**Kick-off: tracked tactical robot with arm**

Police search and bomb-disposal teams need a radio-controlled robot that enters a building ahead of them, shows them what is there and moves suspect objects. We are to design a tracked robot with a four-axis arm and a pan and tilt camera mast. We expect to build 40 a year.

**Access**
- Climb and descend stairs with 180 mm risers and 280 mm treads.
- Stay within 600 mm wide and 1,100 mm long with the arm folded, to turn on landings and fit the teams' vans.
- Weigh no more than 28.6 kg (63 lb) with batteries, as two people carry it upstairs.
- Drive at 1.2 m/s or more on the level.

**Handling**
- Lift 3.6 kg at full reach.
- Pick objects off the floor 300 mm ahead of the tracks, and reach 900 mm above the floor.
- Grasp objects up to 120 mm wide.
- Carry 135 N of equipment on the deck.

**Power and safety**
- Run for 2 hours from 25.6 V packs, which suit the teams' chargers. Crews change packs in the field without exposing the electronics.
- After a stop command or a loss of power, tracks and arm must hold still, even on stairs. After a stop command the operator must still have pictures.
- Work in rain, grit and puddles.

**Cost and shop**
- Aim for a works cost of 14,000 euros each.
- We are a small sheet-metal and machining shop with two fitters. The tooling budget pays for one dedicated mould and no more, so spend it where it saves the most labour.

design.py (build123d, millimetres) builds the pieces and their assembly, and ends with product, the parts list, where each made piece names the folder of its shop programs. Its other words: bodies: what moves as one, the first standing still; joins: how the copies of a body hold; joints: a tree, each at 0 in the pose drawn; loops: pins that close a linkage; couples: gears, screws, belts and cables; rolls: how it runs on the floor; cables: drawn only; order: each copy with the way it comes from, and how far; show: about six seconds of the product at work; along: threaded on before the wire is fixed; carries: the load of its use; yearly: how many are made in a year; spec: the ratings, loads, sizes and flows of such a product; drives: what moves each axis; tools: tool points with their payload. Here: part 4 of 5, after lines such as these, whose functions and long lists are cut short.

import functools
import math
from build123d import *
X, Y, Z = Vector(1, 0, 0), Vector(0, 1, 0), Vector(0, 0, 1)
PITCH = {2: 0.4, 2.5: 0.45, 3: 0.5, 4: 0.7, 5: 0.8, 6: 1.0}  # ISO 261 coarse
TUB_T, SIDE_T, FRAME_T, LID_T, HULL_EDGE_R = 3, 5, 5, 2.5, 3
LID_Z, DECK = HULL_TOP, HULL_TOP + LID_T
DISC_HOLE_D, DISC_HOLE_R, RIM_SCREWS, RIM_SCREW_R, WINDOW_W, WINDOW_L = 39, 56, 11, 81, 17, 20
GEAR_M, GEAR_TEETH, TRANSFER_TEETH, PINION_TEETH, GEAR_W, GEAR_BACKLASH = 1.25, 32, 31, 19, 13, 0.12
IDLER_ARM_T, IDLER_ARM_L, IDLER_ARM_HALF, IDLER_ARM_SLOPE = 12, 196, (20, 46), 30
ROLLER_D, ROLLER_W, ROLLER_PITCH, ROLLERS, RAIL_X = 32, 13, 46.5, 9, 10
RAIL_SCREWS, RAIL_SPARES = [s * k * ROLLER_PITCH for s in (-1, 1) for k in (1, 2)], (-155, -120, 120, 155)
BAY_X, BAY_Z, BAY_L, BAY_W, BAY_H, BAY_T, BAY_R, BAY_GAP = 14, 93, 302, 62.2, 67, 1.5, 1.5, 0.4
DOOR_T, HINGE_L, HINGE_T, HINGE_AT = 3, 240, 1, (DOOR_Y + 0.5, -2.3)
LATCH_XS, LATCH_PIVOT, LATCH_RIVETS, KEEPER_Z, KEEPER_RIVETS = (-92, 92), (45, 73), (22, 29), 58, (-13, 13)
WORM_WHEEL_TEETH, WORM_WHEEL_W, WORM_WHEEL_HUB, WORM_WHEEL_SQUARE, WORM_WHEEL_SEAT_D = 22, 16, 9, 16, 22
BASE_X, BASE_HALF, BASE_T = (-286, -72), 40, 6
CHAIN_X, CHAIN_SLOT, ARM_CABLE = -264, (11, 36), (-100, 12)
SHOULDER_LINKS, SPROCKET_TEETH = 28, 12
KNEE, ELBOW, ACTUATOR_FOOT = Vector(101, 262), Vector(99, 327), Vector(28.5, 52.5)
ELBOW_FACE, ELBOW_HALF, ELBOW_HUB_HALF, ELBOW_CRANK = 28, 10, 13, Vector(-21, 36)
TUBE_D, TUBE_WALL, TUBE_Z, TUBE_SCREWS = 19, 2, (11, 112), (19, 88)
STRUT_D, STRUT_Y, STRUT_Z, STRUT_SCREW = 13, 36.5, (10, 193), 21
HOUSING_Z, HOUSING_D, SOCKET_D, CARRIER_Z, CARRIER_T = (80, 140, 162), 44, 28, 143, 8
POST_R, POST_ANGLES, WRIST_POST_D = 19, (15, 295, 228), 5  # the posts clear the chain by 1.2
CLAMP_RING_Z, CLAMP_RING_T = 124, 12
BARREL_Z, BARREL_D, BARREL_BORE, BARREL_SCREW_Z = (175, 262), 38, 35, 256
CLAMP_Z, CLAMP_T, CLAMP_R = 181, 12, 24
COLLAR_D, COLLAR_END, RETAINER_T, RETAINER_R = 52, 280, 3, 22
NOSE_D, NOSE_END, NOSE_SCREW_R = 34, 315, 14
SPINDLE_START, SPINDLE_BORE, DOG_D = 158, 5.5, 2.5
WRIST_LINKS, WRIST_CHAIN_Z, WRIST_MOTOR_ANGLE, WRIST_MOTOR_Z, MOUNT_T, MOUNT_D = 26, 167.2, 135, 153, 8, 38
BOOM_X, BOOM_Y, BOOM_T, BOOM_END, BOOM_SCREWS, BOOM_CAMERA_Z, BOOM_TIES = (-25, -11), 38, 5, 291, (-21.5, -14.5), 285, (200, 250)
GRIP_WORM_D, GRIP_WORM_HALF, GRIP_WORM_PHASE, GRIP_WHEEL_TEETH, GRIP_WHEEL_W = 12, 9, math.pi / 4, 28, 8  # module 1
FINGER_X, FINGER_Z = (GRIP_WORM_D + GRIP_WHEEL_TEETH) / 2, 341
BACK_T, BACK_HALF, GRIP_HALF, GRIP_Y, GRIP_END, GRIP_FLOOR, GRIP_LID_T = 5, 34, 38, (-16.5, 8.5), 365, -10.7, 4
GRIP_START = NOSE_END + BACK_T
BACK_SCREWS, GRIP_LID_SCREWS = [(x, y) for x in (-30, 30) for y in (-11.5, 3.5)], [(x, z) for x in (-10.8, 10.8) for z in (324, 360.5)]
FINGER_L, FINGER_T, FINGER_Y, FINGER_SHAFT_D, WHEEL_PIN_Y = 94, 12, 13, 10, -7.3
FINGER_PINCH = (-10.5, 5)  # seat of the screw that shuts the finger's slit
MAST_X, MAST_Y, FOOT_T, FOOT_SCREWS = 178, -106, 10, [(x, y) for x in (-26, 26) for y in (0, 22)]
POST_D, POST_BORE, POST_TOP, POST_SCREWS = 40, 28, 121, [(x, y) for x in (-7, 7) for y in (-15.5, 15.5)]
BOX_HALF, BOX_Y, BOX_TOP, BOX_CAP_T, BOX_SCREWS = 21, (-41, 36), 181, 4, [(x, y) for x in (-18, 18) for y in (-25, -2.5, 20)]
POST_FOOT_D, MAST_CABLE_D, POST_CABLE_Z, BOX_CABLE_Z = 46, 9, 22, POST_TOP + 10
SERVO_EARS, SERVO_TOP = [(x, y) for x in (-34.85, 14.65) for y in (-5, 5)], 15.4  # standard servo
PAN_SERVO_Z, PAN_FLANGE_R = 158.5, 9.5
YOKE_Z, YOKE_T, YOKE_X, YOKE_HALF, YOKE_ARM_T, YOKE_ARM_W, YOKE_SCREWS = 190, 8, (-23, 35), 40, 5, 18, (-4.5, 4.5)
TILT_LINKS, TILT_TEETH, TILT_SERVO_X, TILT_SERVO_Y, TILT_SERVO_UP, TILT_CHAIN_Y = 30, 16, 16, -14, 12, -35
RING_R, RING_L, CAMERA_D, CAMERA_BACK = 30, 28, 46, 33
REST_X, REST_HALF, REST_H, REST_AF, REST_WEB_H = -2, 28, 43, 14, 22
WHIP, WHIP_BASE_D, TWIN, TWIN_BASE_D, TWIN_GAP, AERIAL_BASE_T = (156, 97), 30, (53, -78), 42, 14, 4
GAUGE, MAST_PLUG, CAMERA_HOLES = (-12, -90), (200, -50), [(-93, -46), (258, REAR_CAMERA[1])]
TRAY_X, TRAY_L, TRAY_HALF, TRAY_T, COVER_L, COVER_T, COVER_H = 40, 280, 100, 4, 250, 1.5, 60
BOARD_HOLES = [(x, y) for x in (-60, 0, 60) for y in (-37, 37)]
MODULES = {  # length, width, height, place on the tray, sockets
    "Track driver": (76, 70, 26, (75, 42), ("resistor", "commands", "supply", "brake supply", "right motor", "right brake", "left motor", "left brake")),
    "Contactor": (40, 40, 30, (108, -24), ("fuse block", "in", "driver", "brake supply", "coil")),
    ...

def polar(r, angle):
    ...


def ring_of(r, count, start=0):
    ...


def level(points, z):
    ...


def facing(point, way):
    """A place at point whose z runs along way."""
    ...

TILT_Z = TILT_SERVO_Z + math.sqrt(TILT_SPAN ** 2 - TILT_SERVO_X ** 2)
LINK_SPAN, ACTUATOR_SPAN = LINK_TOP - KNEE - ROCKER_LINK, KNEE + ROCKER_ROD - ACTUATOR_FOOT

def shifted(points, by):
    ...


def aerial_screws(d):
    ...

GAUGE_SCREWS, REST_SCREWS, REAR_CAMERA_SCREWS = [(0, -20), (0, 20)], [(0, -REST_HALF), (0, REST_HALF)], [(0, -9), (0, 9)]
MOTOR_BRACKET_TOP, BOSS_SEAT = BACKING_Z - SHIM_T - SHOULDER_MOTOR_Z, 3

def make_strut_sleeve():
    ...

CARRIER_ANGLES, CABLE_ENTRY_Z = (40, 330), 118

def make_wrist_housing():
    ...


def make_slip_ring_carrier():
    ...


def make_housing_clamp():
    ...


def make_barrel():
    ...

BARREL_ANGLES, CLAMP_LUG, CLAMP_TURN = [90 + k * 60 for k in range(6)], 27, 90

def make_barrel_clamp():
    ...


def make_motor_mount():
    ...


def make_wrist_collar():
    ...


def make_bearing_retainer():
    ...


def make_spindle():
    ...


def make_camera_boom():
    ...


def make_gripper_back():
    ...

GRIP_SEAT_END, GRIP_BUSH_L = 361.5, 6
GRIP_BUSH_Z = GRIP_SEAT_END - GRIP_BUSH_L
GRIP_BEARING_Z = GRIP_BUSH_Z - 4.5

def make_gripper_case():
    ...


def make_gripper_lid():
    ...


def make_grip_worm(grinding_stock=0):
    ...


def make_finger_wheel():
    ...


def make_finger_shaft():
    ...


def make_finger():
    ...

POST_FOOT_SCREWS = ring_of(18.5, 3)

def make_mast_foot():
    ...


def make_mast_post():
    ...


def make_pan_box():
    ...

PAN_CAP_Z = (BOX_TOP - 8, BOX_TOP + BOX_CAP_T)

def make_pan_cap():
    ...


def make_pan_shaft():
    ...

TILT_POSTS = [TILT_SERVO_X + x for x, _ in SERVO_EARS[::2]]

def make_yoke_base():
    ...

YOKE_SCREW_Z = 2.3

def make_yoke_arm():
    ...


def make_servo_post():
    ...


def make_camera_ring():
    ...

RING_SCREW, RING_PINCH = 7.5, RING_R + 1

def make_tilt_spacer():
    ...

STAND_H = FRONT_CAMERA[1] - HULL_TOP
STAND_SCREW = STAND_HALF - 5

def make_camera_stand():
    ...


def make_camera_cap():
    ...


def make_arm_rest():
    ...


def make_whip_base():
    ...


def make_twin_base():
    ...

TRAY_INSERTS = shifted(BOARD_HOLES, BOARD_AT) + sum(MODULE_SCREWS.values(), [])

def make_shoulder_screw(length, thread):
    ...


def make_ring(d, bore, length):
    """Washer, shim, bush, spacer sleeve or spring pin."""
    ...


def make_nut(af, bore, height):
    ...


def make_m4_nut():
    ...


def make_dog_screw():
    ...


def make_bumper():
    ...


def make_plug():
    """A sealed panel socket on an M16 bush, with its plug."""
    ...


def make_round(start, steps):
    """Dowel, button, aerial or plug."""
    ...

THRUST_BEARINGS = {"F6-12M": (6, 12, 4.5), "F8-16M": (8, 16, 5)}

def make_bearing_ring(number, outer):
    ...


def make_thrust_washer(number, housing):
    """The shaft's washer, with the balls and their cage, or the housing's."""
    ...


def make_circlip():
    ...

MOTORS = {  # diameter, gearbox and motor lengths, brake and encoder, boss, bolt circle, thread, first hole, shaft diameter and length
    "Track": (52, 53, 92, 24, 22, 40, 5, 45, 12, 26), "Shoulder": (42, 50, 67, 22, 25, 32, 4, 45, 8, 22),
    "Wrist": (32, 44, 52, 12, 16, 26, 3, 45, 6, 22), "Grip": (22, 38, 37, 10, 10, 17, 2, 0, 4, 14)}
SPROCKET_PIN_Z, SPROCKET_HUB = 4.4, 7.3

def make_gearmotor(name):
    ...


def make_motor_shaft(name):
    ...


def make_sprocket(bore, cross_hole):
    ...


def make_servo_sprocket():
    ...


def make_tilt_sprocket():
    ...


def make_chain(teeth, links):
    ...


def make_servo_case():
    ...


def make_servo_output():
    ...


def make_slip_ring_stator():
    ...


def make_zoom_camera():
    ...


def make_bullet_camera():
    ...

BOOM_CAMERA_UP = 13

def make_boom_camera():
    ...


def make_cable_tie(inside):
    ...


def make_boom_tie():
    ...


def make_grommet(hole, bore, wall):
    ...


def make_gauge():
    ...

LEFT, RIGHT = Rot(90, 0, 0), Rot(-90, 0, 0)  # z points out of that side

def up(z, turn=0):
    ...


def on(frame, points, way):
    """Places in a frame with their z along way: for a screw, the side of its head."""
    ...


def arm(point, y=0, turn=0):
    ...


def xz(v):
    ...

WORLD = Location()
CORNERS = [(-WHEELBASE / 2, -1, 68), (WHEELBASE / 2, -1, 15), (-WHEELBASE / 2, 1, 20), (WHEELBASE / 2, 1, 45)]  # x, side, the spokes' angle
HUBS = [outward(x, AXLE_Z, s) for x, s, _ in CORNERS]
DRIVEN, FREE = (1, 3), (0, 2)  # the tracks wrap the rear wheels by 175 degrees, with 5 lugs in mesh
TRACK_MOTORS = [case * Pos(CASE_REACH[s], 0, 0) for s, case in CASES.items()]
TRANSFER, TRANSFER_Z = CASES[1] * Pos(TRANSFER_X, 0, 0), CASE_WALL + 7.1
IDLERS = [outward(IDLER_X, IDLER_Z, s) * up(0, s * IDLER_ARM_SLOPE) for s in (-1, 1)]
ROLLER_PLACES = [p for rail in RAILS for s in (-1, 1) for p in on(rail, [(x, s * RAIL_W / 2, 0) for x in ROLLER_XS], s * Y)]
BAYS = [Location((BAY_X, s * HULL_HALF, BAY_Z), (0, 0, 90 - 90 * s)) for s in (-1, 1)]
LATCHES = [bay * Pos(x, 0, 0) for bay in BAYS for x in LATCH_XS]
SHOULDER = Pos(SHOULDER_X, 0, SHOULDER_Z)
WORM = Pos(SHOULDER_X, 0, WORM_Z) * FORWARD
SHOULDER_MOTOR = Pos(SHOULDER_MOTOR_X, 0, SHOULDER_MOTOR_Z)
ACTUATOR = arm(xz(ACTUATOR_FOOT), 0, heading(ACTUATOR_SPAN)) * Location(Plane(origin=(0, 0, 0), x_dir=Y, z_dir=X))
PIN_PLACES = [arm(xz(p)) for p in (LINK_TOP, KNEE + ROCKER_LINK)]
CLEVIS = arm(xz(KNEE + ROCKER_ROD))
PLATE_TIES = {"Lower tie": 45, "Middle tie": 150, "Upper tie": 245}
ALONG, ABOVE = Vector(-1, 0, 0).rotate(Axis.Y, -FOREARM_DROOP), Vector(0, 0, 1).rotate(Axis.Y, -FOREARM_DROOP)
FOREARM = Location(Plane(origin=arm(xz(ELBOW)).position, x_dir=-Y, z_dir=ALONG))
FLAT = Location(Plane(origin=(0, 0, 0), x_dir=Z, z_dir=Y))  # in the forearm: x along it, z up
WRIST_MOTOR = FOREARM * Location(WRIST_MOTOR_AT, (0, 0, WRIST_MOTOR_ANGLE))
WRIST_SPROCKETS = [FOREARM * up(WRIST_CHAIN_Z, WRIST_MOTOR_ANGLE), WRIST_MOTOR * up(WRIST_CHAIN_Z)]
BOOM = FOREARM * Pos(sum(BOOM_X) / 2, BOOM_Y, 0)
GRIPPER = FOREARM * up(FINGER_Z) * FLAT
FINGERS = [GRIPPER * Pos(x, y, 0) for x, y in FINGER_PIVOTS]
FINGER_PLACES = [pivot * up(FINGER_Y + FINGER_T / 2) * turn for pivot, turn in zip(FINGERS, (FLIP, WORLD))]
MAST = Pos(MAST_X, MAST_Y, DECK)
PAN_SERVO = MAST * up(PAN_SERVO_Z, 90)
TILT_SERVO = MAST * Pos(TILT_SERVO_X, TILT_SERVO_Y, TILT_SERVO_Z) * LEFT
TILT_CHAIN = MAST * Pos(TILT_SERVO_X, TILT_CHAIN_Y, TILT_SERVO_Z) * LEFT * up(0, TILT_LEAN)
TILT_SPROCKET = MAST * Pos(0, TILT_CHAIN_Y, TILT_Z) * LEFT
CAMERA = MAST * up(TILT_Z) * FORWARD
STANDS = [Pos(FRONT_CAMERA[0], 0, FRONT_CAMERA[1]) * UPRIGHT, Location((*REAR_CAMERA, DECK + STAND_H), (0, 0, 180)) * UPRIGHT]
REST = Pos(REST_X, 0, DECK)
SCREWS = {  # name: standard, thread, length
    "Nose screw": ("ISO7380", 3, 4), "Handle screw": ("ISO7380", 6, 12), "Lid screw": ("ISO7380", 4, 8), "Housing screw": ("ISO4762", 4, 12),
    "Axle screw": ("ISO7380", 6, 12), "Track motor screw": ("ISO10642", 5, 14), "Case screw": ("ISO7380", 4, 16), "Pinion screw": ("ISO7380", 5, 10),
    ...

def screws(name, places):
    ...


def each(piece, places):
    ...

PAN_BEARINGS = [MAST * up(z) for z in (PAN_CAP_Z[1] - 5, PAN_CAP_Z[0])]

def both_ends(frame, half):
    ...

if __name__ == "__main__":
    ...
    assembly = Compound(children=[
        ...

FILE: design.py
        *each(make_m4_nut(), on(FOREARM, [(-ELBOW_HUB_HALF, 0, TUBE_SCREWS[0]), (-ELBOW_HALF, STRUT_Y, STRUT_SCREW)], -X)),  # Elbow nut
        *screws("Strut lock screw", on(FOREARM, [(0, STRUT_Y + 10, z) for z in (WRIST_MOTOR_Z + MOUNT_T / 2, CLAMP_Z + CLAMP_T / 2)], Y)),  # Strut lock screw
        *screws("Clamp screw", on(FOREARM, [(10, STRUT_Y, CLAMP_Z + CLAMP_T / 2)], X)),  # Clamp screw
        FOREARM * Pos(0, STRUT_Y, 0) * make_strut_sleeve(),  # Strut sleeve-1
        FOREARM * make_wrist_housing(),  # Wrist housing-1
        FOREARM * up(CLAMP_RING_Z, 50) * make_housing_clamp(),  # Housing clamp-1
        *screws("Pinch screw", [FOREARM * up(CLAMP_RING_Z, 50) * facing((8, -21, CLAMP_RING_T / 2), X), FOREARM * up(0, CLAMP_TURN) * facing((8, -CLAMP_LUG, CLAMP_Z + CLAMP_T / 2), X)]),  # Pinch screw
        *each(make_cable_tie([(0, 0, SOCKET_D / 2), (0, SOCKET_D / 2 + 4, 4)]), [FOREARM * up(z) for z in (96, 103, 110)]),  # Wrist tie
        FOREARM * up(CARRIER_Z) * make_slip_ring_carrier(),  # Slip ring carrier-1
        *screws("Carrier screw", [FOREARM * facing(polar(HOUSING_D / 2, a) + Z * (CARRIER_Z + CARRIER_T / 2), polar(1, a)) for a in CARRIER_ANGLES]),  # Carrier screw
        FOREARM * make_slip_ring_stator(),  # Slip ring stator-1
        FOREARM * up(CARRIER_Z + 0.5) * make_ring(SPINDLE_BORE - 0.1, 3, SPINDLE_START + 4.5 - CARRIER_Z),  # Slip ring rotor-1
        *each(make_ring(WRIST_POST_D, 3.2, BARREL_Z[0] - HOUSING_Z[2]), on(FOREARM, [polar(POST_R, a) + Z * HOUSING_Z[2] for a in POST_ANGLES], Z)),  # Wrist post
        *screws("Post screw", on(FOREARM, [polar(POST_R, a) + Z * HOUSING_Z[1] for a in POST_ANGLES], -Z)),  # Post screw
        FOREARM * make_barrel(),  # Barrel-1
        FOREARM * up(CLAMP_Z) * make_barrel_clamp(),  # Barrel clamp-1
        FOREARM * make_wrist_collar(),  # Wrist collar-1
        *screws("Barrel screw", [FOREARM * facing(polar(BARREL_D / 2, a) + Z * BARREL_SCREW_Z, polar(1, a)) for a in BARREL_ANGLES]),  # Barrel screw
        FOREARM * up(COLLAR_END) * make_bearing_retainer(),  # Bearing retainer-1
        *screws("Retainer screw", on(FOREARM, level(ring_of(RETAINER_R, 4, 45), COLLAR_END + RETAINER_T), Z)),  # Retainer screw
        FOREARM * up(COLLAR_END - 7) * make_bearing_ring(6805, True),  # Wrist bearing outer-1
        FOREARM * up(COLLAR_END - 7) * make_bearing_ring(6805, False),  # Wrist bearing inner-1
        FOREARM * up(BARREL_Z[0]) * make_bearing_ring(6800, True),  # Tail bearing outer-1
        FOREARM * up(BARREL_Z[0]) * make_bearing_ring(6800, False),  # Tail bearing inner-1
        FOREARM * up(BARREL_Z[0] - 0.5) * make_ring(12.8, 10.1, 0.5),  # Tail shim-1
        FOREARM * make_spindle(),  # Spindle-1
        WRIST_SPROCKETS[0] * make_sprocket(10, 4),  # Spindle sprocket-1
        *each(make_dog_screw(), [WRIST_SPROCKETS[0] * facing((s * 8, 0, SPROCKET_PIN_Z), s * X) for s in (1, -1)]),  # Dog screw
        WRIST_SPROCKETS[1] * make_sprocket(6, 2.5),  # Wrist sprocket-1
        WRIST_SPROCKETS[1] * facing((-8, 0, SPROCKET_PIN_Z), X) * make_ring(2.5, 1.5, 16),  # Wrist pin-1
        WRIST_SPROCKETS[0] * make_chain(SPROCKET_TEETH, WRIST_LINKS),  # Wrist chain-1
        FOREARM * up(WRIST_MOTOR_Z) * make_motor_mount(),  # Motor mount-1
        *screws("Mount screw", on(WRIST_MOTOR, [(MOUNT_D / 2, 0, WRIST_MOTOR_Z + MOUNT_T / 2)], X)),  # Mount screw
        WRIST_MOTOR * up(WRIST_MOTOR_Z) * make_gearmotor("Wrist"),  # Wrist motor-1
        WRIST_MOTOR * up(WRIST_MOTOR_Z) * make_motor_shaft("Wrist"),  # Wrist motor shaft-1
        WRIST_MOTOR * up(WRIST_MOTOR_Z + BOSS_SEAT) * make_bearing_ring(686, True),  # Wrist motor bearing outer-1
        WRIST_MOTOR * up(WRIST_MOTOR_Z + BOSS_SEAT) * make_bearing_ring(686, False),  # Wrist motor bearing inner-1
        *screws("Wrist motor screw", on(WRIST_MOTOR, level(ring_of(13, 4, 45), WRIST_MOTOR_Z + MOUNT_T), Z)),  # Wrist motor screw
        BOOM * FLAT * make_camera_boom(),  # Camera boom-1
        *screws("Boom screw", on(FOREARM, [(x, BOOM_Y + BOOM_T, CLAMP_Z + CLAMP_T / 2) for x in BOOM_SCREWS], Y) + on(BOOM, [Z * BOOM_CAMERA_Z], -Y)),  # Boom screw
        BOOM * Pos(0, BOOM_T + BOOM_CAMERA_UP, BOOM_CAMERA_Z) * make_boom_camera(),  # Boom camera-1
        *each(make_boom_tie(), [BOOM * up(z) for z in BOOM_TIES]),  # Boom tie

        FOREARM * up(NOSE_END) * make_gripper_back(),  # Gripper back-1
        *screws("Spindle screw", on(FOREARM, level(ring_of(NOSE_SCREW_R, 4, 45), GRIP_START), Z)),  # Spindle screw
        FOREARM * up(NOSE_END) * make_gearmotor("Grip"),  # Grip motor-1
        FOREARM * up(NOSE_END) * make_motor_shaft("Grip"),  # Grip motor shaft-1
        *screws("Grip motor screw", on(FOREARM, level(ring_of(8.5, 4), GRIP_START - 2.2), Z)),  # Grip motor screw
        FOREARM * up(FINGER_Z) * make_grip_worm(),  # Grip worm-1
        *screws("Worm set screw", on(FOREARM, [(4.5, 0, GRIP_START + 5)], X)),  # Worm set screw
        FOREARM * up(GRIP_START) * make_ring(9, 4.3, 0.8),  # Worm washer-1
        FOREARM * up(GRIP_BEARING_Z) * make_thrust_washer("F6-12M", False),  # Grip thrust washer-1
        FOREARM * up(GRIP_BEARING_Z) * make_thrust_washer("F6-12M", True),  # Grip thrust race-1
        FOREARM * up(GRIP_BUSH_Z) * make_ring(12, 6, GRIP_BUSH_L),  # Grip bush-1
        GRIPPER * make_gripper_case(),  # Gripper case-1
        *screws("Gripper screw", on(FOREARM, level(BACK_SCREWS, NOSE_END), -Z)),  # Gripper screw
        GRIPPER * up(GRIP_Y[1]) * make_gripper_lid(),  # Gripper lid-1
        *screws("Gripper lid screw", on(FOREARM, [(x, GRIP_Y[1] + GRIP_LID_T, z) for x, z in GRIP_LID_SCREWS], Y)),  # Gripper lid screw
        *each(make_finger_wheel(), FINGERS),  # Finger wheel
        *each(make_finger_shaft(), FINGERS),  # Finger shaft
        *each(make_finger(), FINGER_PLACES),  # Finger
        *screws("Finger screw", [finger * facing((*FINGER_PINCH, 0), Y) for finger in FINGER_PLACES]),  # Finger screw
        *each(make_ring(3, 1.8, 14), [pivot * facing((0, -7, WHEEL_PIN_Y), Y) for pivot in FINGERS]),  # Wheel pin
        *each(make_ring(3, 1.8, 20), [pivot * facing((0, -10, FINGER_Y + FINGER_T / 2), Y) for pivot in FINGERS]),  # Finger pin

        MAST * make_mast_foot(),  # Mast foot-1
        *screws("Foot screw", on(MAST, level(FOOT_SCREWS, -LID_T), -Z)),  # Foot screw
        MAST * make_mast_post(),  # Mast post-1
        *screws("Mast screw", on(MAST, level(POST_FOOT_SCREWS, 0), -Z)),  # Mast screw
        MAST * make_pan_box(),  # Pan box-1
        *screws("Box screw", on(MAST, level(POST_SCREWS, POST_TOP + 5), Z)),  # Box screw
        MAST * make_pan_cap(),  # Pan cap-1
        *screws("Pan cap screw", on(MAST, level(BOX_SCREWS, PAN_CAP_Z[1]), Z)),  # Pan cap screw
        *each(make_bearing_ring(6801, True), PAN_BEARINGS),  # Pan bearing outer
        *each(make_bearing_ring(6801, False), PAN_BEARINGS),  # Pan bearing inner
        MAST * make_pan_shaft(),  # Pan shaft-1
        MAST * up(PAN_CAP_Z[0] - 1.05) * make_circlip(),  # Pan circlip-1
        PAN_SERVO * make_servo_case(),  # Pan servo-1
        PAN_SERVO * make_servo_output(),  # Pan servo output-1
        *each(make_ring(6, 3.2, PAN_CAP_Z[0] - PAN_SERVO_Z - 2.5), on(PAN_SERVO, level(SERVO_EARS, 2.5), Z)),  # Servo spacer
        *screws("Pan servo screw", on(PAN_SERVO, level(SERVO_EARS, 0), -Z)),  # Pan servo screw
        MAST * up(YOKE_Z) * make_yoke_base(),  # Yoke base-1
        *screws("Yoke screw", on(MAST, level(ring_of(PAN_FLANGE_R, 3, 90), YOKE_Z + YOKE_T), Z)),  # Yoke screw
        *each(make_servo_post(), [MAST * Pos(x, TILT_SERVO_Y, YOKE_Z + YOKE_T) for x in TILT_POSTS]),  # Servo post
        *screws("Servo post screw", on(MAST, [(x, TILT_SERVO_Y + 5, YOKE_Z) for x in TILT_POSTS], -Z)),  # Servo post screw
        TILT_SERVO * make_servo_case(),  # Tilt servo-1
        TILT_SERVO * make_servo_output(),  # Tilt servo output-1
        *screws("Tilt servo screw", on(TILT_SERVO, level(SERVO_EARS, 2.5), Z)),  # Tilt servo screw
        TILT_CHAIN * make_servo_sprocket(),  # Servo sprocket-1
        *screws("Spline screw", [TILT_CHAIN * up(1.4)]),  # Spline screw
        TILT_CHAIN * make_chain(TILT_TEETH, TILT_LINKS),  # Tilt chain-1
        TILT_SPROCKET * make_tilt_sprocket(),  # Tilt sprocket-1
        *screws("Tilt sprocket screw", on(TILT_SPROCKET, [(x, 0, 1.4) for x in (-RING_SCREW, RING_SCREW)], Z)),  # Tilt sprocket screw
        *each(make_yoke_arm(), [MAST * Pos(0, y, TILT_Z) * LEFT for y in (-YOKE_HALF, YOKE_HALF + YOKE_ARM_T)]),  # Yoke arm
        *screws("Yoke arm screw", [p for s in (-1, 1) for p in on(MAST, [(x, s * (YOKE_HALF + YOKE_ARM_T), YOKE_Z + YOKE_SCREW_Z) for x in YOKE_SCREWS], s * Y)]),  # Yoke arm screw
        CAMERA * make_camera_ring(),  # Camera ring-1
        *screws("Ring screw", on(CAMERA, [(RING_PINCH, -8, 0)], -Y)),  # Ring screw
        CAMERA * make_zoom_camera(),  # Mast camera-1
        *each(make_shoulder_screw(15.2, 6), both_ends(CAMERA * LEFT, RING_R + 15.2)),  # Tilt pivot
        CAMERA * RIGHT * up(RING_R + 0.1) * make_tilt_spacer(),  # Tilt spacer-1
        Pos(*MAST_PLUG, DECK) * make_plug(),  # Mast plug-1
        Pos(*MAST_PLUG, LID_Z - 3) * make_nut(19, 16, 3),  # Mast plug nut-1

        *each(make_camera_stand(), STANDS),  # Camera stand
        *screws("Front stand screw", on(STANDS[0], [(x, -STAND_H - FRAME_T, 0) for _, x in REAR_CAMERA_SCREWS], -Y)),  # Front stand screw
        *screws("Rear stand screw", on(STANDS[1], [(x, -STAND_H - LID_T, 0) for _, x in REAR_CAMERA_SCREWS], -Y)),  # Rear stand screw
        *each(make_bullet_camera(), STANDS),  # Deck camera
        *each(make_camera_cap(), STANDS),  # Camera cap
        *screws("Camera cap screw", [p for stand in STANDS for p in on(stand, [(s * STAND_SCREW, 5, 0) for s in (-1, 1)], Y)]),  # Camera cap screw
        REST * make_arm_rest(),  # Arm rest-1
        *screws("Rest screw", on(REST, level(REST_SCREWS, -LID_T), -Z)),  # Rest screw
        *each(make_bumper(), on(REST, level(REST_SCREWS, REST_H), Z)),  # Rest bumper
        Pos(*WHIP, DECK) * make_whip_base(),  # Whip base-1
        Pos(*WHIP, DECK + AERIAL_BASE_T) * make_round(-7, [(5, 0), (13, 16), (10, 27), (6, 60), (2.5, 112), (4.5, 124)]),  # Video aerial-1
        Pos(*TWIN, DECK) * make_twin_base(),  # Twin base-1
        *each(make_round(-7, [(5, 0), (6.5, 2), (3, 84)]), [Pos(TWIN[0] + s * TWIN_GAP / 2, TWIN[1], DECK + AERIAL_BASE_T) for s in (-1, 1)]),  # Control aerial
        Pos(*ARM_CABLE, DECK + BASE_T / 2) * make_grommet(16, 11, BASE_T / 2 + LID_T),  # Arm grommet-1
        *each(make_grommet(6, 3.2, LID_T), on(WORLD, level(CAMERA_HOLES, DECK), Z)),  # Deck grommet
        *each(make_grommet(MAST_CABLE_D, 7, (POST_FOOT_D - POST_BORE) / 2), [MAST * facing((0, POST_FOOT_D / 2, POST_CABLE_Z), Y), MAST * facing((BOX_HALF, 0, BOX_CABLE_Z), X)]),  # Mast grommet
        Pos(*GAUGE, DECK) * make_gauge(),  # Battery gauge-1
        *screws("Deck screw", on(WORLD, level(shifted(aerial_screws(WHIP_BASE_D), WHIP) + shifted(aerial_screws(TWIN_BASE_D), TWIN) + shifted(GAUGE_SCREWS, GAUGE), LID_Z), -Z)),  # Deck screw
    ])


# ================================================================ product
def copies(name, count, share=0):
    """The names of count copies; share says which lot of that many."""
    return [f"{name}-{share * count + k + 1}" for k in range(count)]


def one(*names, k=1):
    return [f"{name}-{k}" for name in names]


def xyz(v):
    return [round(c, 3) for c in (v.position if isinstance(v, Location) else v)]


def put(names, way=Z, travel=40, **more):
    return {"put": [names] if isinstance(names, str) else names, "from": xyz(way), "travel": travel, **more}


def from_inside(names, way, along):
    """Down through the hatch, along the hull, and then against way."""
    return {"put": [names] if isinstance(names, str) else names, "path": [xyz(way), [along, 0, 0], [0, 0, 130]]}


def round_forearm(angle):
    """The way out from the forearm's axis at that angle."""
    return ABOVE * polar(1, angle).Y - Y * polar(1, angle).X


def first(*names):
    return {"put": list(names)}


def group(name, *steps):
    return {"group": name, "steps": list(steps)}


def wound(names):
    return {"put": names, "in_place": "wound"}


def bearing(name, k=1):
    return one(f"{name} bearing outer", f"{name} bearing inner", k=k)


def thrust_bearing(name, k=1):
    return one(f"{name} thrust washer", f"{name} thrust race", k=k)


def thread(male, d, pitch, a, b):
    return {"male": male, "d": d, "pitch": pitch, "from": xyz(Vector(a)), "to": xyz(Vector(b))}


BLACK, STEEL, ACETAL = "#1c1d20 anodised aluminium", "stainless steel 303", "acetal (POM)"
MADE = {
    ("aluminium 5052-H32", BLACK): ["Hull tub", "Left side", "Right side", "Deck frame", "Lid", "Battery box", "Battery door"],
    ("aluminium 5052-H32", "aluminium"): ["Chain shim"],
    ("aluminium 6061-T6", BLACK): [
        "Handle", "Axle housing", "Gear case", "Long gear case", "Inner disc", "Outer disc", "Idler arm", "Jack block", "Rail bracket", "Roller rail", "Arm base", "Backing plate", "Motor bracket",
        "Shoulder block", "Worm cover", "Outboard plate", "Left plate", "Right plate", "Rocker", "Elbow link", "Elbow block", "Forearm tube", "Strut", "Strut sleeve",
        "Wrist housing", "Slip ring carrier", "Housing clamp", "Barrel clamp", "Wrist collar", "Bearing retainer", "Motor mount", "Camera boom", "Gripper back", "Gripper case", "Gripper lid", "Finger",
        "Mast foot", "Mast post", "Pan box", "Pan cap", "Yoke base", "Servo post", "Yoke arm", "Camera ring", "Camera stand", "Camera cap", "Arm rest", "Whip base", "Twin base"],
    ("aluminium 6061-T6", "#45484e anodised aluminium"): ["Barrel"],
    ("aluminium 7075-T6", BLACK): ["Spindle"],
    (STEEL, "stainless steel"): ["Axle", "Axle spacer", "Axle collar", "End washer", "Shoulder spacer", "Finger shaft", "Pan shaft"],
    ("stainless steel 420", "stainless steel"): ["Idler shaft", "Knee pin", "Actuator pin", "Clevis pin", "Link pin", "Elbow pin"],  # bar sold quenched and tempered, yield 600 MPa
    ("alloy steel 42CrMo4", "blackened steel"): ["Axle gear", "Transfer gear", "Pinion", "Shoulder worm", "Shoulder shaft", "Grip worm"],
    ("phosphor bronze", "bronze"): ["Worm bush"],
    (ACETAL, "#1e1f22 plastic"): ["Drive rim", "Rim ring", "Idler", "Tilt spacer", "Link spacer"],
    (ACETAL, "#33363b plastic"): ["Roller"],
    (ACETAL, "white plastic"): ["Pin spacer", "Elbow spacer"],
    ("PA12", "#4a4d52 plastic"): ["Shoulder cap", "Chain cup"],
    ("rubber NR", "#3c4047 rubber"): ["Track"],
    ("foam", "black foam"): ["Lid gasket", "Door gasket", "Battery pad"],  # closed-cell neoprene, self-adhesive
    ("PC", "clear"): ["Electronics tray", "Electronics cover"],
    ("FR4", "green plastic"): ["Arm board"]}
pieces = {name: {"folder": name.lower().replace(" ", "_"), "material": material, "finish": finish} for (material, finish), names in MADE.items() for name in names}
pieces |= {name: {"bought": f"{standard} M{m}x{length}", "finish": "blackened steel" if name == "Rim screw" else "stainless steel"} for name, (standard, m, length) in SCREWS.items()}
pieces |= {f"{name} bearing {ring}": {"bought": f"BEARING {number}"} for ring in ("outer", "inner")
           for name, number in {"Axle": 6902, "Idler": 6801, "Shoulder motor": 688, "Shoulder": 6902, "Wrist motor": 686, "Wrist": 6805, "Tail": 6800, "Pan": 6801}.items()}  # all sealed


def buy(name, bought, material, finish, grams, *threads, **more):
    pieces[name] = {"bought": bought, "material": material, "finish": finish, "grams": grams, **({"threads": list(threads)} if threads else {}), **more}


for motor, bought, grams, finish in (
        ("Track", "planetary gear motor 52 mm, 12:1, 24 V, 100 W, 253 rpm, 3.7 N m (11 for a short time), spring-applied brake 0.75 N m, 500-count encoder, thermistor", 1660, "steel"),
        ("Shoulder", "planetary gear motor 42 mm, 24 V, 37 rpm, 7.5 N m, multi-turn absolute encoder (SSI)", 720, "steel"),
        ("Wrist", "planetary gear motor 32 mm, 24 V, 18 rpm, 4.5 N m, encoder", 330, "#4d5057 paint"),
        ("Grip", "planetary gear motor 22 mm, 24 V, 50 rpm, 1.2 N m, encoder", 130, "steel")):
    circle, m, start = MOTORS[motor][5:8]
    buy(f"{motor} motor", bought, "steel", finish, grams, *[thread(False, m, PITCH[m], (x, y, 0), (x, y, -2 * m)) for x, y in ring_of(circle / 2, 4, start)])
    buy(f"{motor} motor shaft", bought, "steel C45", "steel", round(MOTORS[motor][-2] ** 2 / 5), *[thread(False, 5, 0.8, Z * 26, Z * 16)] * (motor == "Track"))
for name, bought in (("Pan", "hobby servo standard 60 g, digital, 360 deg travel, 2 N m"), ("Tilt", "hobby servo standard 60 g, digital, 180 deg, 2 N m")):
    buy(f"{name} servo", bought, "pa6, glass-filled", "black plastic", 59)
    buy(f"{name} servo output", bought, "brass", "brass", 1, thread(False, 3, 0.5, Z * SERVO_TOP, Z * (SERVO_TOP - 4.8)))
buy("Shoulder sprocket", "sprocket 04C-1, 12 teeth, bore 8, pin hole 3", "steel", "steel", 15)
buy("Wrist sprocket", "sprocket 04C-1, 12 teeth, bore 6, pin hole 2.5", "steel", "steel", 15)
buy("Spindle sprocket", "sprocket 04C-1, 12 teeth, bore 10, tapped M4 twice", "steel", "steel", 15, *[thread(False, 4, 0.7, (s * 8, 0, SPROCKET_PIN_Z), (s * 5, 0, SPROCKET_PIN_Z)) for s in (1, -1)])
buy("Dog screw", "dog-point set screw ISO 4028 M4x5", "steel", "blackened steel", 0.3, thread(True, 4, 0.7, (0, 0, 0), -Z * 3))
buy("Shoulder wheel", "throated worm wheel, module 2, 22 teeth, for a one-start worm of 22, square bore 16", "aluminium bronze CuAl10Ni5Fe4", "bronze", 162)
buy("Finger wheel", "throated worm wheel, module 1, 28 teeth, for a one-start worm of 12, bore 10", "aluminium bronze CuAl10Ni5Fe4", "bronze", 43)
for name, number, grams in (("Worm", "F8-16M", 2), ("Grip", "F6-12M", 1)):
    for ring in ("washer", "race"):
        buy(f"{name} thrust {ring}", "thrust ball bearing {}, {} x {} x {}".format(number, *THRUST_BEARINGS[number]), "bearing steel 100Cr6", "steel", grams)
STOP_NAME = "sealed red mushroom switch, M16 bush, latching, 2 NC, 24 V 3 A"  # the emergency stop
buy("Stop contacts", STOP_NAME, "pa6", "grey plastic", 5)
for name, d, pitch, depth, height, bought, finish, grams in (  # buttons and plugs are drawn without their moving parts
        ("Stop button", 16, 1, 9.5, 4, STOP_NAME, "red plastic", 11),
        ("Main switch", 12, 0.75, 12, 3, "sealed stainless on-off switch, M12 bush, latching, 36 V 5 A", "stainless steel", 6),
        ("Charge jack", 12, 1, 14, 4.3, "DC barrel socket, panel 5.5 x 2.5, M12, 24 V 5 A", "black plastic", 5),
        ("Pack plug", 16, 1, 12, 3, "sealed push-pull power connector, M16 bush, 2 poles, 30 A, keyed, socket with plug", "black plastic", 35),
        ("Mast plug", 16, 1, 12, 3, "sealed circular connector, M16 bush, 8 ways, keyed, socket with plug", "black plastic", 35)):
    buy(name, bought, "pa6 and brass", finish, grams, thread(True, d, pitch, (0, 0, 0), -Z * depth))
    buy(f"{name} nut", f"panel nut M{d}x{pitch}", "brass", "nickel", round(d * d * height / 230, 1), thread(False, d, pitch, Z * height, (0, 0, 0)))
for name, bought, grams in (("Track driver", "regenerative motor driver module, two channels, 24 V, limited to 14 A each, thermistor inputs, brake outputs, 30 V brake chopper, with heat sink", 200),
                            ("Contactor", "contactor 24 V coil, 80 A, with coil diode", 110),
                            ("Pack combiner", "ideal-diode combiner module, two inputs, 40 V 60 A, with a fused 5 A charge input", 50),
                            ("Fuse block", "fuse block, five blade fuses: 2 x 25 A, 10 A, 2 x 5 A", 65), ("Servo converter", "step-down converter module, 24 V to 6 V 8 A, passes two servo signals", 25),
                            ("Receiver", "radio receiver 2.4 GHz, 12 channels, serial output, failsafe, 5 V 0.5 W", 20),
                            ("Video transmitter", "video transmitter 1.2 GHz with four-way switch, 12 V 4 W", 60)):
    buy(name, bought, "aluminium and pa6", "#2a2d33 plastic", grams)
for name, grip in (("Floor", BAY_T + HINGE_T), ("Door", DOOR_T), ("Latch", BAY_T + 1.5), ("Keeper", DOOR_T + 1)):
    pieces[f"{name} rivet"] = {"bought": f"RIVET 3x{grip:g}", "finish": "blackened steel"}
pieces |= {"Tension washer": {"bought": "ISO7089 M6"}, "Case dowel": {"bought": "ISO2338 3x12"},
           "Elbow nut": {"bought": "ISO4032 M4"}, "Worm washer": {"bought": "ISO7089 M4"}, "Tray insert": {"bought": "INSERT M3x4"}}
ACTUATOR_NAME = "in-line linear actuator 32 mm, 24 V, 2500 N, 3 mm/s, stroke 50.8, ball screw with no-back brake, end switches, potentiometer"
SLIP_RING_NAME = "capsule slip ring 12.4 mm, 6 ways, 2 A"
buy("Actuator body", ACTUATOR_NAME, "aluminium and steel", "#1c1d20 paint", 480)
buy("Actuator rod", ACTUATOR_NAME, "stainless steel", "blackened steel", 80)
buy("Slip ring stator", SLIP_RING_NAME, "pa6", "black plastic", 6)
buy("Slip ring rotor", SLIP_RING_NAME, "pa6", "black plastic", 1)
buy("Jack cap", "rubber sealing cap for a 5.5 barrel socket", "rubber", "black rubber", 0.7)
buy("Brake resistor", "aluminium-clad resistor 3.9 ohm 150 W", "aluminium and ceramic", "#b89a3c anodised aluminium", 175)
buy("Cover pillar", "hexagon standoff M4 x 60, female-female, 7 across flats", "aluminium", "aluminium", 5, thread(False, 4, 0.7, (0, 0, 0), Z * 14), thread(False, 4, 0.7, Z * COVER_H, Z * (COVER_H - 14)))
buy("Tension nut", "blind rivet nut M6, countersunk head, closed end, sheet 3-5.5", "stainless steel", "stainless steel", 6, thread(False, 6, 1, -Z * 8, -Z * 19.5), set=True)
buy("Transfer pin", "hardened dowel pin ISO 8734 10x45", "bearing steel 100Cr6", "steel", 27)
buy("Transfer bearing", "drawn cup needle bearing HK1012, 10 x 14 x 12", "case-hardened sheet steel", "steel", 4.8)  # drawn as one ring
buy("Short sleeve", "spacer sleeve 10.2x16x7", "pa6", "white plastic", 1)
buy("Long sleeve", "spacer sleeve 10.2x16x15", "pa6", "white plastic", 2)
buy("Track carcass", "endless belt carcass, two plies of rubberised polyester, 102 x 2 x 2088, 200 N/mm, punched", "fabric", "#3c4047 rubber", 420)
buy("Tie mount", "cable tie mount 14 x 14, self-adhesive", "pa6", "black plastic", 0.4)
buy("Drain grommet", "rubber cable bush, hole 12, bore 7.8", "rubber", "black rubber", 0.6)
buy("Arm grommet", "rubber cable bush, hole 16, bore 11", "rubber", "black rubber", 1)
buy("Deck grommet", "rubber cable bush, hole 6, bore 3.2", "rubber", "black rubber", 0.2)
buy("Mast grommet", "rubber cable bush, hole 9, bore 7", "rubber", "black rubber", 0.3)
buy("Axle seal", "shaft seal DIN 3760 A 18x28x7", "rubber NBR", "black rubber", 4)
buy("Shaft collar", "split shaft collar 12x28x11, with its clamp screw", "aluminium", "aluminium", 17)
buy("Idler shim", "shim ring 12x14.8x1", "steel", "steel", 0.5)
buy("Tail shim", "shim ring 10x12.8x0.5", "steel", "steel", 0.2)
buy("Roller screw", "shoulder screw ISO 7379 6x10, M5", "stainless steel", "stainless steel", 6, thread(True, 5, 0.8, -Z * 10, -Z * 19.5))
buy("Tilt pivot", "shoulder screw 6x15, M5x6", "steel", "blackened steel", 7, thread(True, 5, 0.8, -Z * 15.2, -Z * 21.2))
buy("Hinge fixed leaf", "piano hinge 240 x 32 x 1, drilled to suit", "aluminium", "black paint", 16)
buy("Hinge door leaf", "piano hinge 240 x 32 x 1, drilled to suit", "aluminium", "black paint", 13)
buy("Latch base", "over-centre latch 55 x 19, wire bail", "stainless steel", "blackened steel", 7)
buy("Latch lever", "over-centre latch 55 x 19, wire bail", "stainless steel", "stainless steel", 6)
buy("Latch keeper", "latch keeper 36 x 12", "stainless steel", "stainless steel", 6)
buy("Battery pack", "LiFePO4 battery pack 25.6 V 7.4 Ah, 30 A, with protection board, thermistor and potted lead", "lithium cells in pvc", "#20407a plastic", 1550)
buy("Board spacer", "spacer sleeve 3.2x6x7", "pa6", "white plastic", 0.2)
buy("Wrist post", "spacer sleeve 3.2x5x13", "steel", "blackened steel", 1.2)
buy("Servo spacer", "spacer sleeve 3.2x6x12", "aluminium", "aluminium", 0.7)
buy("Outboard bush", "sintered bronze bush 8 x 12 x 8", "sintered bronze", "bronze", 3.3)
buy("Grip bush", "sintered bronze bush 6 x 12 x 6", "sintered bronze", "bronze", 3.3)
buy("Elbow bush", "wrapped composite bush 12 x 14 x 12", "steel with bronze and PTFE lining", "steel", 3.7)
buy("Sprocket pin", "spring pin ISO 8752 3x16", "spring steel", "blackened steel", 0.6)
buy("Wrist pin", "spring pin ISO 8752 2.5x16", "spring steel", "blackened steel", 0.4)
buy("Elbow circlip", "shaft circlip DIN 471 12 x 1", "spring steel", "blackened steel", 0.5, flexible=True)
buy("Pan circlip", "shaft circlip DIN 471 12 x 1", "spring steel", "blackened steel", 0.5, flexible=True)
buy("Wheel pin", "spring pin ISO 8752 3x14", "spring steel", "blackened steel", 0.5)
buy("Finger pin", "spring pin ISO 8752 3x20", "spring steel", "blackened steel", 0.7)
for name in (*PLATE_TIES, "Wrist tie", "Boom tie", "Deck tie", "Base tie"):
    buy(name, "cable tie 3 x 150", "pa6", "black plastic", 0.4, flexible=True)
buy("Shoulder chain", f"roller chain 04C-1, simplex, {SHOULDER_LINKS} pitches", "steel", "steel", 27)
buy("Wrist chain", f"roller chain 04C-1, simplex, {WRIST_LINKS} pitches", "steel", "steel", 23)
buy("Tilt chain", f"acetal roller chain 04C-1, simplex, {TILT_LINKS} pitches", "acetal", "white plastic", 6)
buy("Servo sprocket", "servo sprocket 04C-1, 12 teeth, 25-tooth spline", "acetal", "white plastic", 3)
buy("Tilt sprocket", "hub sprocket 04C-1, 16 teeth, bore 6", "acetal", "white plastic", 5)
buy("Mast camera", "bullet camera 46 mm, colour, with infrared lamps, 12 V 3 W", "aluminium and glass", "#26282c paint", 150)
buy("Deck camera", "bullet camera 24 mm, colour, wide angle, 12 V 1 W", "aluminium and glass", "#1c1d20 paint", 35)
buy("Boom camera", "bullet camera 19 mm on a foot, colour, wide angle, 12 V 1 W", "aluminium and glass", "#1c1d20 paint", 18, thread(False, 3, 0.5, -Y * BOOM_CAMERA_UP, Y * (6 - BOOM_CAMERA_UP)))
buy("Rest bumper", "rubber buffer 11x6, stud M4x8", "rubber", "#3c4047 rubber", 3, thread(True, 4, 0.7, (0, 0, 0), -Z * 8))
buy("Video aerial", "whip aerial 1.2 GHz, stud M5", "steel and rubber", "black plastic", 14, thread(True, 5, 0.8, (0, 0, 0), -Z * 7))
buy("Control aerial", "whip aerial 2.4 GHz, stud M5", "steel and rubber", "black plastic", 4, thread(True, 5, 0.8, (0, 0, 0), -Z * 7))
buy("Battery gauge", "battery gauge module, eight LEDs, 24 V 0.2 W", "pa6", "#2a2d33 plastic", 7, *[thread(False, 3, 0.5, p, Vector(p) + Z * 4.5) for p in level(GAUGE_SCREWS, 0)])

# ---------------------------------------------------------------- bodies, joints and joins
SIDES, WHEEL_NAMES = ("left", "right"), ("left front wheel", "left rear wheel", "right front wheel", "right rear wheel")
bodies, joints, couples, drives = {"frame": []}, [], [], []
joins = [[f"{a}-1", f"{b}-1", "weld"] for a, b in (("Left side", "Hull tub"), ("Right side", "Hull tub"), ("Deck frame", "Hull tub"), ("Deck frame", "Left side"), ("Deck frame", "Right side"))]  # TIG


def body(name, members, parent, at, axis=Y, joint=None, kind="hinge", **more):
    bodies[name] = members
    joints.append({"name": joint or name, "type": kind, "on": parent, "moves": name, "at": xyz(at), "axis": xyz(axis), **more})


def join(how, *pairs):
    joins.extend([a, b, how] for a, b in pairs)


def seated(name, k, housing, shaft):
    # A ring on a seat of its own size is a push fit with retaining compound
    join("press", (f"{name} bearing outer-{k}", housing), (f"{name} bearing inner-{k}", shaft))


def couple(follows, drive, between, ratio=None, belt=None):
    couples.append({"follows": follows, "drive": drive, "between": between, **({"belt": belt} if belt else {"ratio": ratio})})


def drive(joint, by, rated, peak, speed, **more):
    drives.append({"joint": joint, "by": one(*by) if isinstance(by, tuple) else by, "rated": rated, "peak": peak, "speed": speed, **more})


CASE_NAMES = one("Gear case", "Long gear case")
AXLE_ENDS_INSIDE = [f"Axle gear-{DRIVEN.index(k) + 1}" if k in DRIVEN else f"Axle collar-{FREE.index(k) + 1}" for k in range(4)]
for k, name in enumerate(WHEEL_NAMES):
    body(name, one("Axle", "Axle spacer", "Inner disc", "Outer disc", "Drive rim", "Rim ring", k=k + 1) + [AXLE_ENDS_INSIDE[k]] + copies("Rim screw", RIM_SCREWS, k)
         + [c for piece in ("End washer", "Axle screw", "Axle bearing inner") for c in copies(piece, 2, k)], "frame", HUBS[k], -Y)
    join("press", (f"Axle seal-{k + 1}", f"Axle housing-{k + 1}"))
    for n in (2 * k + 1, 2 * k + 2):
        seated("Axle", n, f"Axle housing-{k + 1}", f"Axle-{k + 1}")
for k, side in enumerate(SIDES):
    n, driven, sprocket = k + 1, WHEEL_NAMES[DRIVEN[k]], f"Drive rim-{DRIVEN[k] + 1}"
    body(f"{side} pinion", one("Pinion", "Track motor shaft", "Pinion screw", k=n) + [f"End washer-{10 + n}"], "frame", TRACK_MOTORS[k], -Y)
    body(f"{side} idler", [f"Idler-{n}"] + copies("Idler bearing outer", 2, k), "frame", IDLERS[k], -Y)
    couple(WHEEL_NAMES[FREE[k]], driven, [f"Drive rim-{FREE[k] + 1}", sprocket], belt=f"Track-{n}")
    couple(f"{side} idler", driven, [f"Idler-{n}", sprocket], belt=f"Track-{n}")
    drive(driven, one("Track motor", "Track motor shaft", k=n), 6, 15, 900, brake=True)
    join("overmould", (f"Track-{n}", f"Track carcass-{n}"))
    join("stake", *[(nut, f"{side.title()} side-1") for nut in copies("Tension nut", 3, k)])
    for m in (2 * k + 1, 2 * k + 2):
        seated("Idler", m, f"Idler-{n}", f"Idler shaft-{n}")
        join("clamp", (f"Shaft collar-{m}", f"Idler shaft-{n}"))
        join("press", (f"Case dowel-{m}", CASE_NAMES[k]))
        body(f"latch {m}", [f"Latch lever-{m}"], "frame", LATCHES[m - 1] * Pos(0, *LATCH_PIVOT), X * (2 * k - 1), range=[0, 43.5], holds_by=one("Latch lever", "Latch keeper", k=m))
    body(f"{side} door", one("Battery door", "Door gasket", "Hinge door leaf", k=n) + copies("Door rivet", 5, k) + copies("Latch keeper", 2, k) + copies("Keeper rivet", 4, k) + [f"Battery pad-{3 * n}"],
         "frame", BAYS[k] * Pos(0, *HINGE_AT), X * (1 - 2 * k), range=[0, 149], after={f"latch {m}": 43.5 for m in (2 * k + 1, 2 * k + 2)}, holds_by=one("Latch lever", "Latch keeper", k=2 * n))
    join("glue", (f"Battery pad-{3 * k + 1}", f"Battery box-{n}"), (f"Battery pad-{3 * k + 2}", f"Battery box-{n}"), (f"Battery pad-{3 * n}", f"Battery door-{n}"), one("Door gasket", "Battery door", k=n))
    join("rests", (f"Battery pack-{n}", f"Battery pad-{3 * k + 1}"))
body("transfer gear", one("Transfer gear", "Transfer bearing"), "frame", TRANSFER, -Y)
couple("left pinion", "left rear wheel", one("Pinion", "Axle gear"), -GEAR_TEETH / PINION_TEETH)
couple("transfer gear", "right rear wheel", ["Transfer gear-1", "Axle gear-2"], -GEAR_TEETH / TRANSFER_TEETH)
couple("right pinion", "transfer gear", ["Pinion-2", "Transfer gear-1"], -TRANSFER_TEETH / PINION_TEETH)
join("press", one("Transfer bearing", "Transfer gear"), one("Transfer pin", "Long gear case"))
for k, place in enumerate(ROLLER_PLACES):
    body(f"roller {k + 1}", [f"Roller-{k + 1}"], "frame", place, -Y)

body("upper arm", one("Shoulder shaft", "Shoulder wheel", "Left plate", "Right plate", "Knee pin", "Actuator pin", "Elbow pin", "Elbow circlip")
     + [c for piece in ("Shoulder bearing inner", "Shoulder end screw", "Plate set screw", "Knee screw", "Elbow spacer") for c in copies(piece, 2)]
     + copies("Pin spacer", 4) + copies("Shoulder spacer", 4) + copies("End washer", 2, 4) + one(*PLATE_TIES), "frame", SHOULDER, joint="shoulder", range=[-110, 66.5])  # back, it ends on the rest
body("shoulder worm", ["Shoulder worm-1", "Shoulder sprocket-2", "Sprocket pin-2"] + copies("Worm thrust washer", 2), "frame", WORM, -X)
body("shoulder motor", one("Shoulder motor shaft", "Shoulder motor bearing inner", "Shoulder sprocket", "Sprocket pin"), "frame", SHOULDER_MOTOR, -X)
body("forearm", one("Elbow block", "Forearm tube", "Strut", "Strut screw", "Strut sleeve", "Wrist housing", "Housing clamp", "Wrist motor bearing outer", "Slip ring carrier", "Slip ring stator", "Barrel",
                    "Barrel clamp", "Wrist collar", "Bearing retainer", "Wrist bearing outer", "Tail bearing outer", "Wrist chain", "Motor mount", "Wrist motor", "Camera boom", "Boom camera", "Clamp screw", "Mount screw")
     + [c for piece, count in (("Elbow bush", 2), ("Elbow nut", 2), ("Tube screw", 1), ("Socket screw", 1), ("Strut lock screw", 2), ("Pinch screw", 2), ("Wrist tie", 3), ("Carrier screw", 2), ("Wrist post", 3), ("Post screw", 3), ("Barrel screw", 6),
                               ("Retainer screw", 4), ("Wrist motor screw", 4), ("Boom screw", 3), ("Boom tie", 2)) for c in copies(piece, count)], "upper arm", FOREARM, joint="elbow", range=[-45, 113])
body("rocker", one("Rocker", "Lug screw"), "upper arm", arm(xz(KNEE)))
body("links", copies("Elbow link", 2) + copies("Link pin", 2) + copies("Pin screw", 4) + copies("Link spacer", 2), "rocker", PIN_PLACES[1])
body("actuator", ["Actuator body-1"], "upper arm", ACTUATOR)
ROD_WAY = Vector(ACTUATOR_SPAN.X, 0, ACTUATOR_SPAN.Y).normalized()
body("actuator rod", one("Actuator rod", "Clevis pin") + copies("Pin screw", 2, 2), "actuator", CLEVIS, ROD_WAY, kind="slide")
body("hand", one("Spindle", "Spindle sprocket", "Tail shim", "Wrist bearing inner", "Tail bearing inner", "Slip ring rotor", "Gripper back", "Grip motor", "Worm washer", "Grip thrust race", "Grip bush", "Gripper case", "Gripper lid")
     + copies("Dog screw", 2) + [c for piece in ("Spindle screw", "Grip motor screw", "Gripper screw", "Gripper lid screw") for c in copies(piece, 4)], "forearm", FOREARM * up(COLLAR_END), ALONG, joint="wrist roll")
body("wrist motor", one("Wrist motor shaft", "Wrist motor bearing inner", "Wrist sprocket", "Wrist pin"), "forearm", WRIST_SPROCKETS[1], ALONG)
body("grip worm", one("Grip worm", "Grip motor shaft", "Worm set screw", "Grip thrust washer"), "hand", GRIPPER, ALONG)
body("right finger", one("Finger", "Finger shaft", "Finger wheel", "Wheel pin", "Finger pin", "Finger screw"), "hand", FINGERS[0], -ABOVE)
body("left finger", one("Finger", "Finger shaft", "Finger wheel", "Wheel pin", "Finger pin", "Finger screw", k=2), "hand", FINGERS[1], ABOVE, joint="grip", range=[-11.5, 32])
body("yoke", one("Pan shaft", "Pan circlip", "Pan servo output", "Yoke base", "Tilt servo", "Tilt chain")
     + [c for piece, count in (("Pan bearing inner", 2), ("Yoke screw", 3), ("Servo post", 2), ("Servo post screw", 2), ("Tilt servo screw", 4), ("Yoke arm", 2), ("Yoke arm screw", 4)) for c in copies(piece, count)],
     "frame", MAST * up(YOKE_Z), Z, joint="pan", range=[-180, 180])
body("camera", one("Camera ring", "Ring screw", "Mast camera", "Tilt sprocket", "Tilt spacer") + copies("Tilt sprocket screw", 2) + copies("Tilt pivot", 2), "yoke", CAMERA, joint="tilt", range=[-20, 90])  # further down, the camera meets its servo
body("tilt servo", one("Tilt servo output", "Servo sprocket", "Spline screw"), "yoke", TILT_CHAIN)

couple("shoulder worm", "shoulder", one("Shoulder worm", "Shoulder wheel"), -WORM_WHEEL_TEETH)
couple("shoulder motor", "shoulder worm", copies("Shoulder sprocket", 2), belt="Shoulder chain-1")
couple("wrist motor", "wrist roll", one("Wrist sprocket", "Spindle sprocket"), belt="Wrist chain-1")
couple("grip worm", "grip", ["Grip worm-1", "Finger wheel-2"], -GRIP_WHEEL_TEETH)
couple("right finger", "grip worm", one("Finger wheel", "Grip worm"), -1 / GRIP_WHEEL_TEETH)
couple("tilt servo", "tilt", one("Servo sprocket", "Tilt sprocket"), belt="Tilt chain-1")
drive("shoulder", ("Shoulder motor", "Shoulder motor shaft"), 60, 65, 10)  # 7.5 N m x 22 x 0.37, limited at 3 A; the worm locks itself
drive("elbow", ("Actuator body", "Actuator rod"), 22, 22, 7)  # the least over the range: 2500 N on the folded lever, 3 mm/s on the longest, where it gives 59 N m
drive("wrist roll", ("Wrist motor", "Wrist motor shaft"), 4, 6, 108)
drive("grip", ("Grip motor", "Grip motor shaft"), 12, 13, 11)
drive("pan", ("Pan servo", "Pan servo output"), 0.5, 1.5, 60)  # at 6 V the servos stall at 2 N m and 2.5 A
drive("tilt", ("Tilt servo", "Tilt servo output"), 0.6, 1.9, 45)
for k in (1, 2):
    seated("Shoulder", k, "Shoulder block-1", "Shoulder shaft-1")
    seated("Pan", k, "Pan cap-1", "Pan shaft-1")
    join("press", (f"Wheel pin-{k}", f"Finger shaft-{k}"), (f"Finger pin-{k}", f"Finger shaft-{k}"))
    join("clamp", (f"Deck camera-{k}", f"Camera cap-{k}"))
seated("Wrist", 1, "Wrist collar-1", "Spindle-1")
seated("Tail", 1, "Barrel-1", "Spindle-1")
seated("Shoulder motor", 1, "Motor bracket-1", "Shoulder motor shaft-1")
seated("Wrist motor", 1, "Motor mount-1", "Wrist motor shaft-1")
join("press", one("Sprocket pin", "Shoulder motor shaft"), ("Sprocket pin-2", "Shoulder worm-1"), one("Wrist pin", "Wrist motor shaft"), one("Pan servo output", "Pan shaft"))
join("press", one("Outboard bush", "Outboard plate"), *[(bush, "Elbow block-1") for bush in copies("Elbow bush", 2)])  # bushes, dowels and spring pins are sold oversize for their holes
join("press", *[(insert, "Electronics tray-1") for insert in copies("Tray insert", len(TRAY_INSERTS))])  # knurled, and melted in
join("press", one("Jack cap", "Charge jack"))
join("glue", one("Slip ring stator", "Slip ring carrier"), one("Slip ring rotor", "Spindle"), one("Strut sleeve", "Strut"), one("Lid gasket", "Deck frame"), one("Tie mount", "Lid"), ("Tie mount-2", "Arm base-1"))
join("press", one("Drain grommet", "Hull tub"), one("Arm grommet", "Arm base"), *[(grommet, "Lid-1") for grommet in copies("Deck grommet", 2)])
join("press", one("Mast grommet", "Mast post"), ("Mast grommet-2", "Pan box-1"))
join("clamp", one("Barrel clamp", "Barrel"), one("Housing clamp", "Wrist housing"), one("Camera ring", "Mast camera"))
join("tie", *[(tie, "Right plate-1") for tie in one(*PLATE_TIES)], *[(tie, "Wrist housing-1") for tie in copies("Wrist tie", 3)], *[(tie, "Camera boom-1") for tie in copies("Boom tie", 2)],
     one("Deck tie", "Tie mount"), ("Base tie-1", "Tie mount-2"))

# ---------------------------------------------------------------- order of assembly
# Screws into metal are set with threadlocker; those through hull or lid, the flanges on the hull and the chain cup with sealant. Leads are potted in their grommets.
# Gears, worms, pins and chains are greased. A chain is closed by its connecting link, and a track is laid on with its idler arm unbolted; both stand as wound
order = [first("Hull tub-1"), put("Left side-1", -Y), put("Right side-1", Y), put("Deck frame-1"),
         put("Handle-1", X), from_inside(copies("Handle screw", 2), -X * 15, -40), put(copies("Nose screw", 4), -X),
         put(one("Stop button", "Main switch", "Charge jack"), X, 50), put(one("Stop button nut", "Main switch nut", "Charge jack nut"), -X, 45), {"put": ["Stop contacts-1"], "path": [[-15, 0, 0], [-40, -20, 0], [0, 0, 130]]}, put("Jack cap-1", X), put("Drain grommet-1"),
         put("Camera stand-1"), from_inside(copies("Front stand screw", 2), -Z * 16, 60)]
for k, (x, s, _) in enumerate(CORNERS):
    n, out = k + 1, Y * s
    order += [group(f"cartridge {n}", first(f"Axle housing-{n}"), put(bearing("Axle", 2 * n - 1), out), put(f"Axle seal-{n}", out), put(f"Axle-{n}", out, 70), put(f"Axle spacer-{n}", -out, 50),
                    put(bearing("Axle", 2 * n), -out)), put(f"@cartridge {n}", out, 60), put(copies("Housing screw", 4, k), out),
              *[from_inside(name, -out * 20, -x / 6) for name in (AXLE_ENDS_INSIDE[k], f"End washer-{2 * n - 1}", f"Axle screw-{2 * n - 1}")]]
for k, s in ((1, 1), (0, -1)):  # the right drive lies lower, and goes in first
    n, out = k + 1, Y * s
    transfer = [put("Transfer pin-1", out), put("Short sleeve-1", out, 50), put("@transfer gear", out, 50), put("Long sleeve-1", out)] * (s > 0)
    order += [group("transfer gear", first("Transfer gear-1"), put("Transfer bearing-1", out))] * (s > 0)
    order += [group(f"drive {n}", first(CASE_NAMES[k]), put(one("Track motor", "Track motor shaft", k=n), -out), put(copies("Track motor screw", 4, k), out, 50),
                    put(f"Pinion-{n}", out, 50), put(copies("Case dowel", 2, k), out), put(f"End washer-{10 + n}", out), put(f"Pinion screw-{n}", out), *transfer),
              {"put": [f"@drive {n}"], "path": [xyz(-out * 34), *([[-30, 0, 0]] if s > 0 else [[0, 0, 24], [-22, 0, 18]]), [0, 0, 130]]}, put(copies("Case screw", 4, k), out)]
for k, s in enumerate((-1, 1)):
    n, out = k + 1, Y * s
    opened = {copy: xyz(out * 150) for copy in bodies[f"{SIDES[k]} door"] + copies("Latch lever", 2, k)}  # the pack goes in through the open door
    order += [put(copies("Tension nut", 3, k), out), put(f"Idler arm-{n}", out), put(copies("Tension washer", 3, k), out), put(copies("Tension bolt", 3, k), out),
              put(f"Jack block-{n}", out), put(copies("Jack block screw", 2, k), out), put(f"Push screw-{n}", X.rotate(Axis.Y, IDLER_ARM_SLOPE)),
              group(f"door {n}", first(f"Battery door-{n}"), put(one("Hinge door leaf", "Hinge fixed leaf", k=n), -out), put(copies("Door rivet", 5, k), out),
                    put(copies("Latch keeper", 2, k), out), put(copies("Keeper rivet", 4, k), out), put(f"Battery pad-{3 * n}", -out), put(f"Door gasket-{n}", -out)),
              put(f"Battery box-{n}", out), put(copies("Bay screw", 4, k) + [f"Pack plug-{n}"], out, 80), {"put": [f"Pack plug nut-{n}"], "path": [xyz(-out * 35), [0, 0, 130]]}, put(copies("Battery pad", 3, k)[:2], out, 80),
              put(f"@door {n}", out), put(copies("Floor rivet", 5, k), -Z, 100),
              *[put(one("Latch base", "Latch lever", k=m), Z + out) for m in (2 * n - 1, 2 * n)], put(copies("Latch rivet", 4, k), Z, 100),
              put(f"Battery pack-{n}", out, 80, aside=opened),
              group(f"rail {n}", first(f"Roller rail-{n}"), put(f"Rail bracket-{n}"), put(copies("Rail screw", len(RAIL_SCREWS), k) + copies("Spare screw", len(RAIL_SPARES), k)),
                    *[put(copies(piece, ROLLERS, 2 * k + row), Y * (2 * row - 1), 22) for row in (0, 1) for piece in ("Roller", "Roller screw")]),
              put(f"@rail {n}", -Z, 50), put(copies("Bracket screw", 3, k), out),
              put(f"Idler shaft-{n}", out), put(f"Shaft collar-{2 * n - 1}", -out),
              group(f"idler {n}", first(f"Idler-{n}"), put(bearing("Idler", 2 * n - 1), -out), put(bearing("Idler", 2 * n), out)),
              put(f"@idler {n}", out, 70), put(f"Idler shim-{n}", out), put(f"Shaft collar-{2 * n}", out)]
    for w in (2 * k + 1, 2 * k + 2):
        order += [group(f"wheel {w}", first(f"Inner disc-{w}"), put(f"Drive rim-{w}", out), put(f"Rim ring-{w}", out), put(f"Outer disc-{w}", out), put(copies("Rim screw", RIM_SCREWS, w - 1), out, 60)),
                  put(f"@wheel {w}", out, 70), put(f"End washer-{2 * w}", out), put(f"Axle screw-{2 * w}", out)]
    order += [wound([f"Track carcass-{n}"]), wound([f"Track-{n}"])]
order += [
    group("electronics", first("Electronics tray-1"), put(copies("Tray insert", len(TRAY_INSERTS))),
          put(one(*MODULES)), put(copies("Module screw", 2 * len(MODULES))), put(copies("Board spacer", len(BOARD_HOLES))), put("Arm board-1"), put(copies("Board screw", len(BOARD_HOLES)))),
    put("@electronics", Z, 120), put(copies("Cover pillar", 4), Z, 110), put(copies("Tray screw", 4), -Z), put("Brake resistor-1", Z, 110), put(copies("Resistor screw", 4), Z, 110),
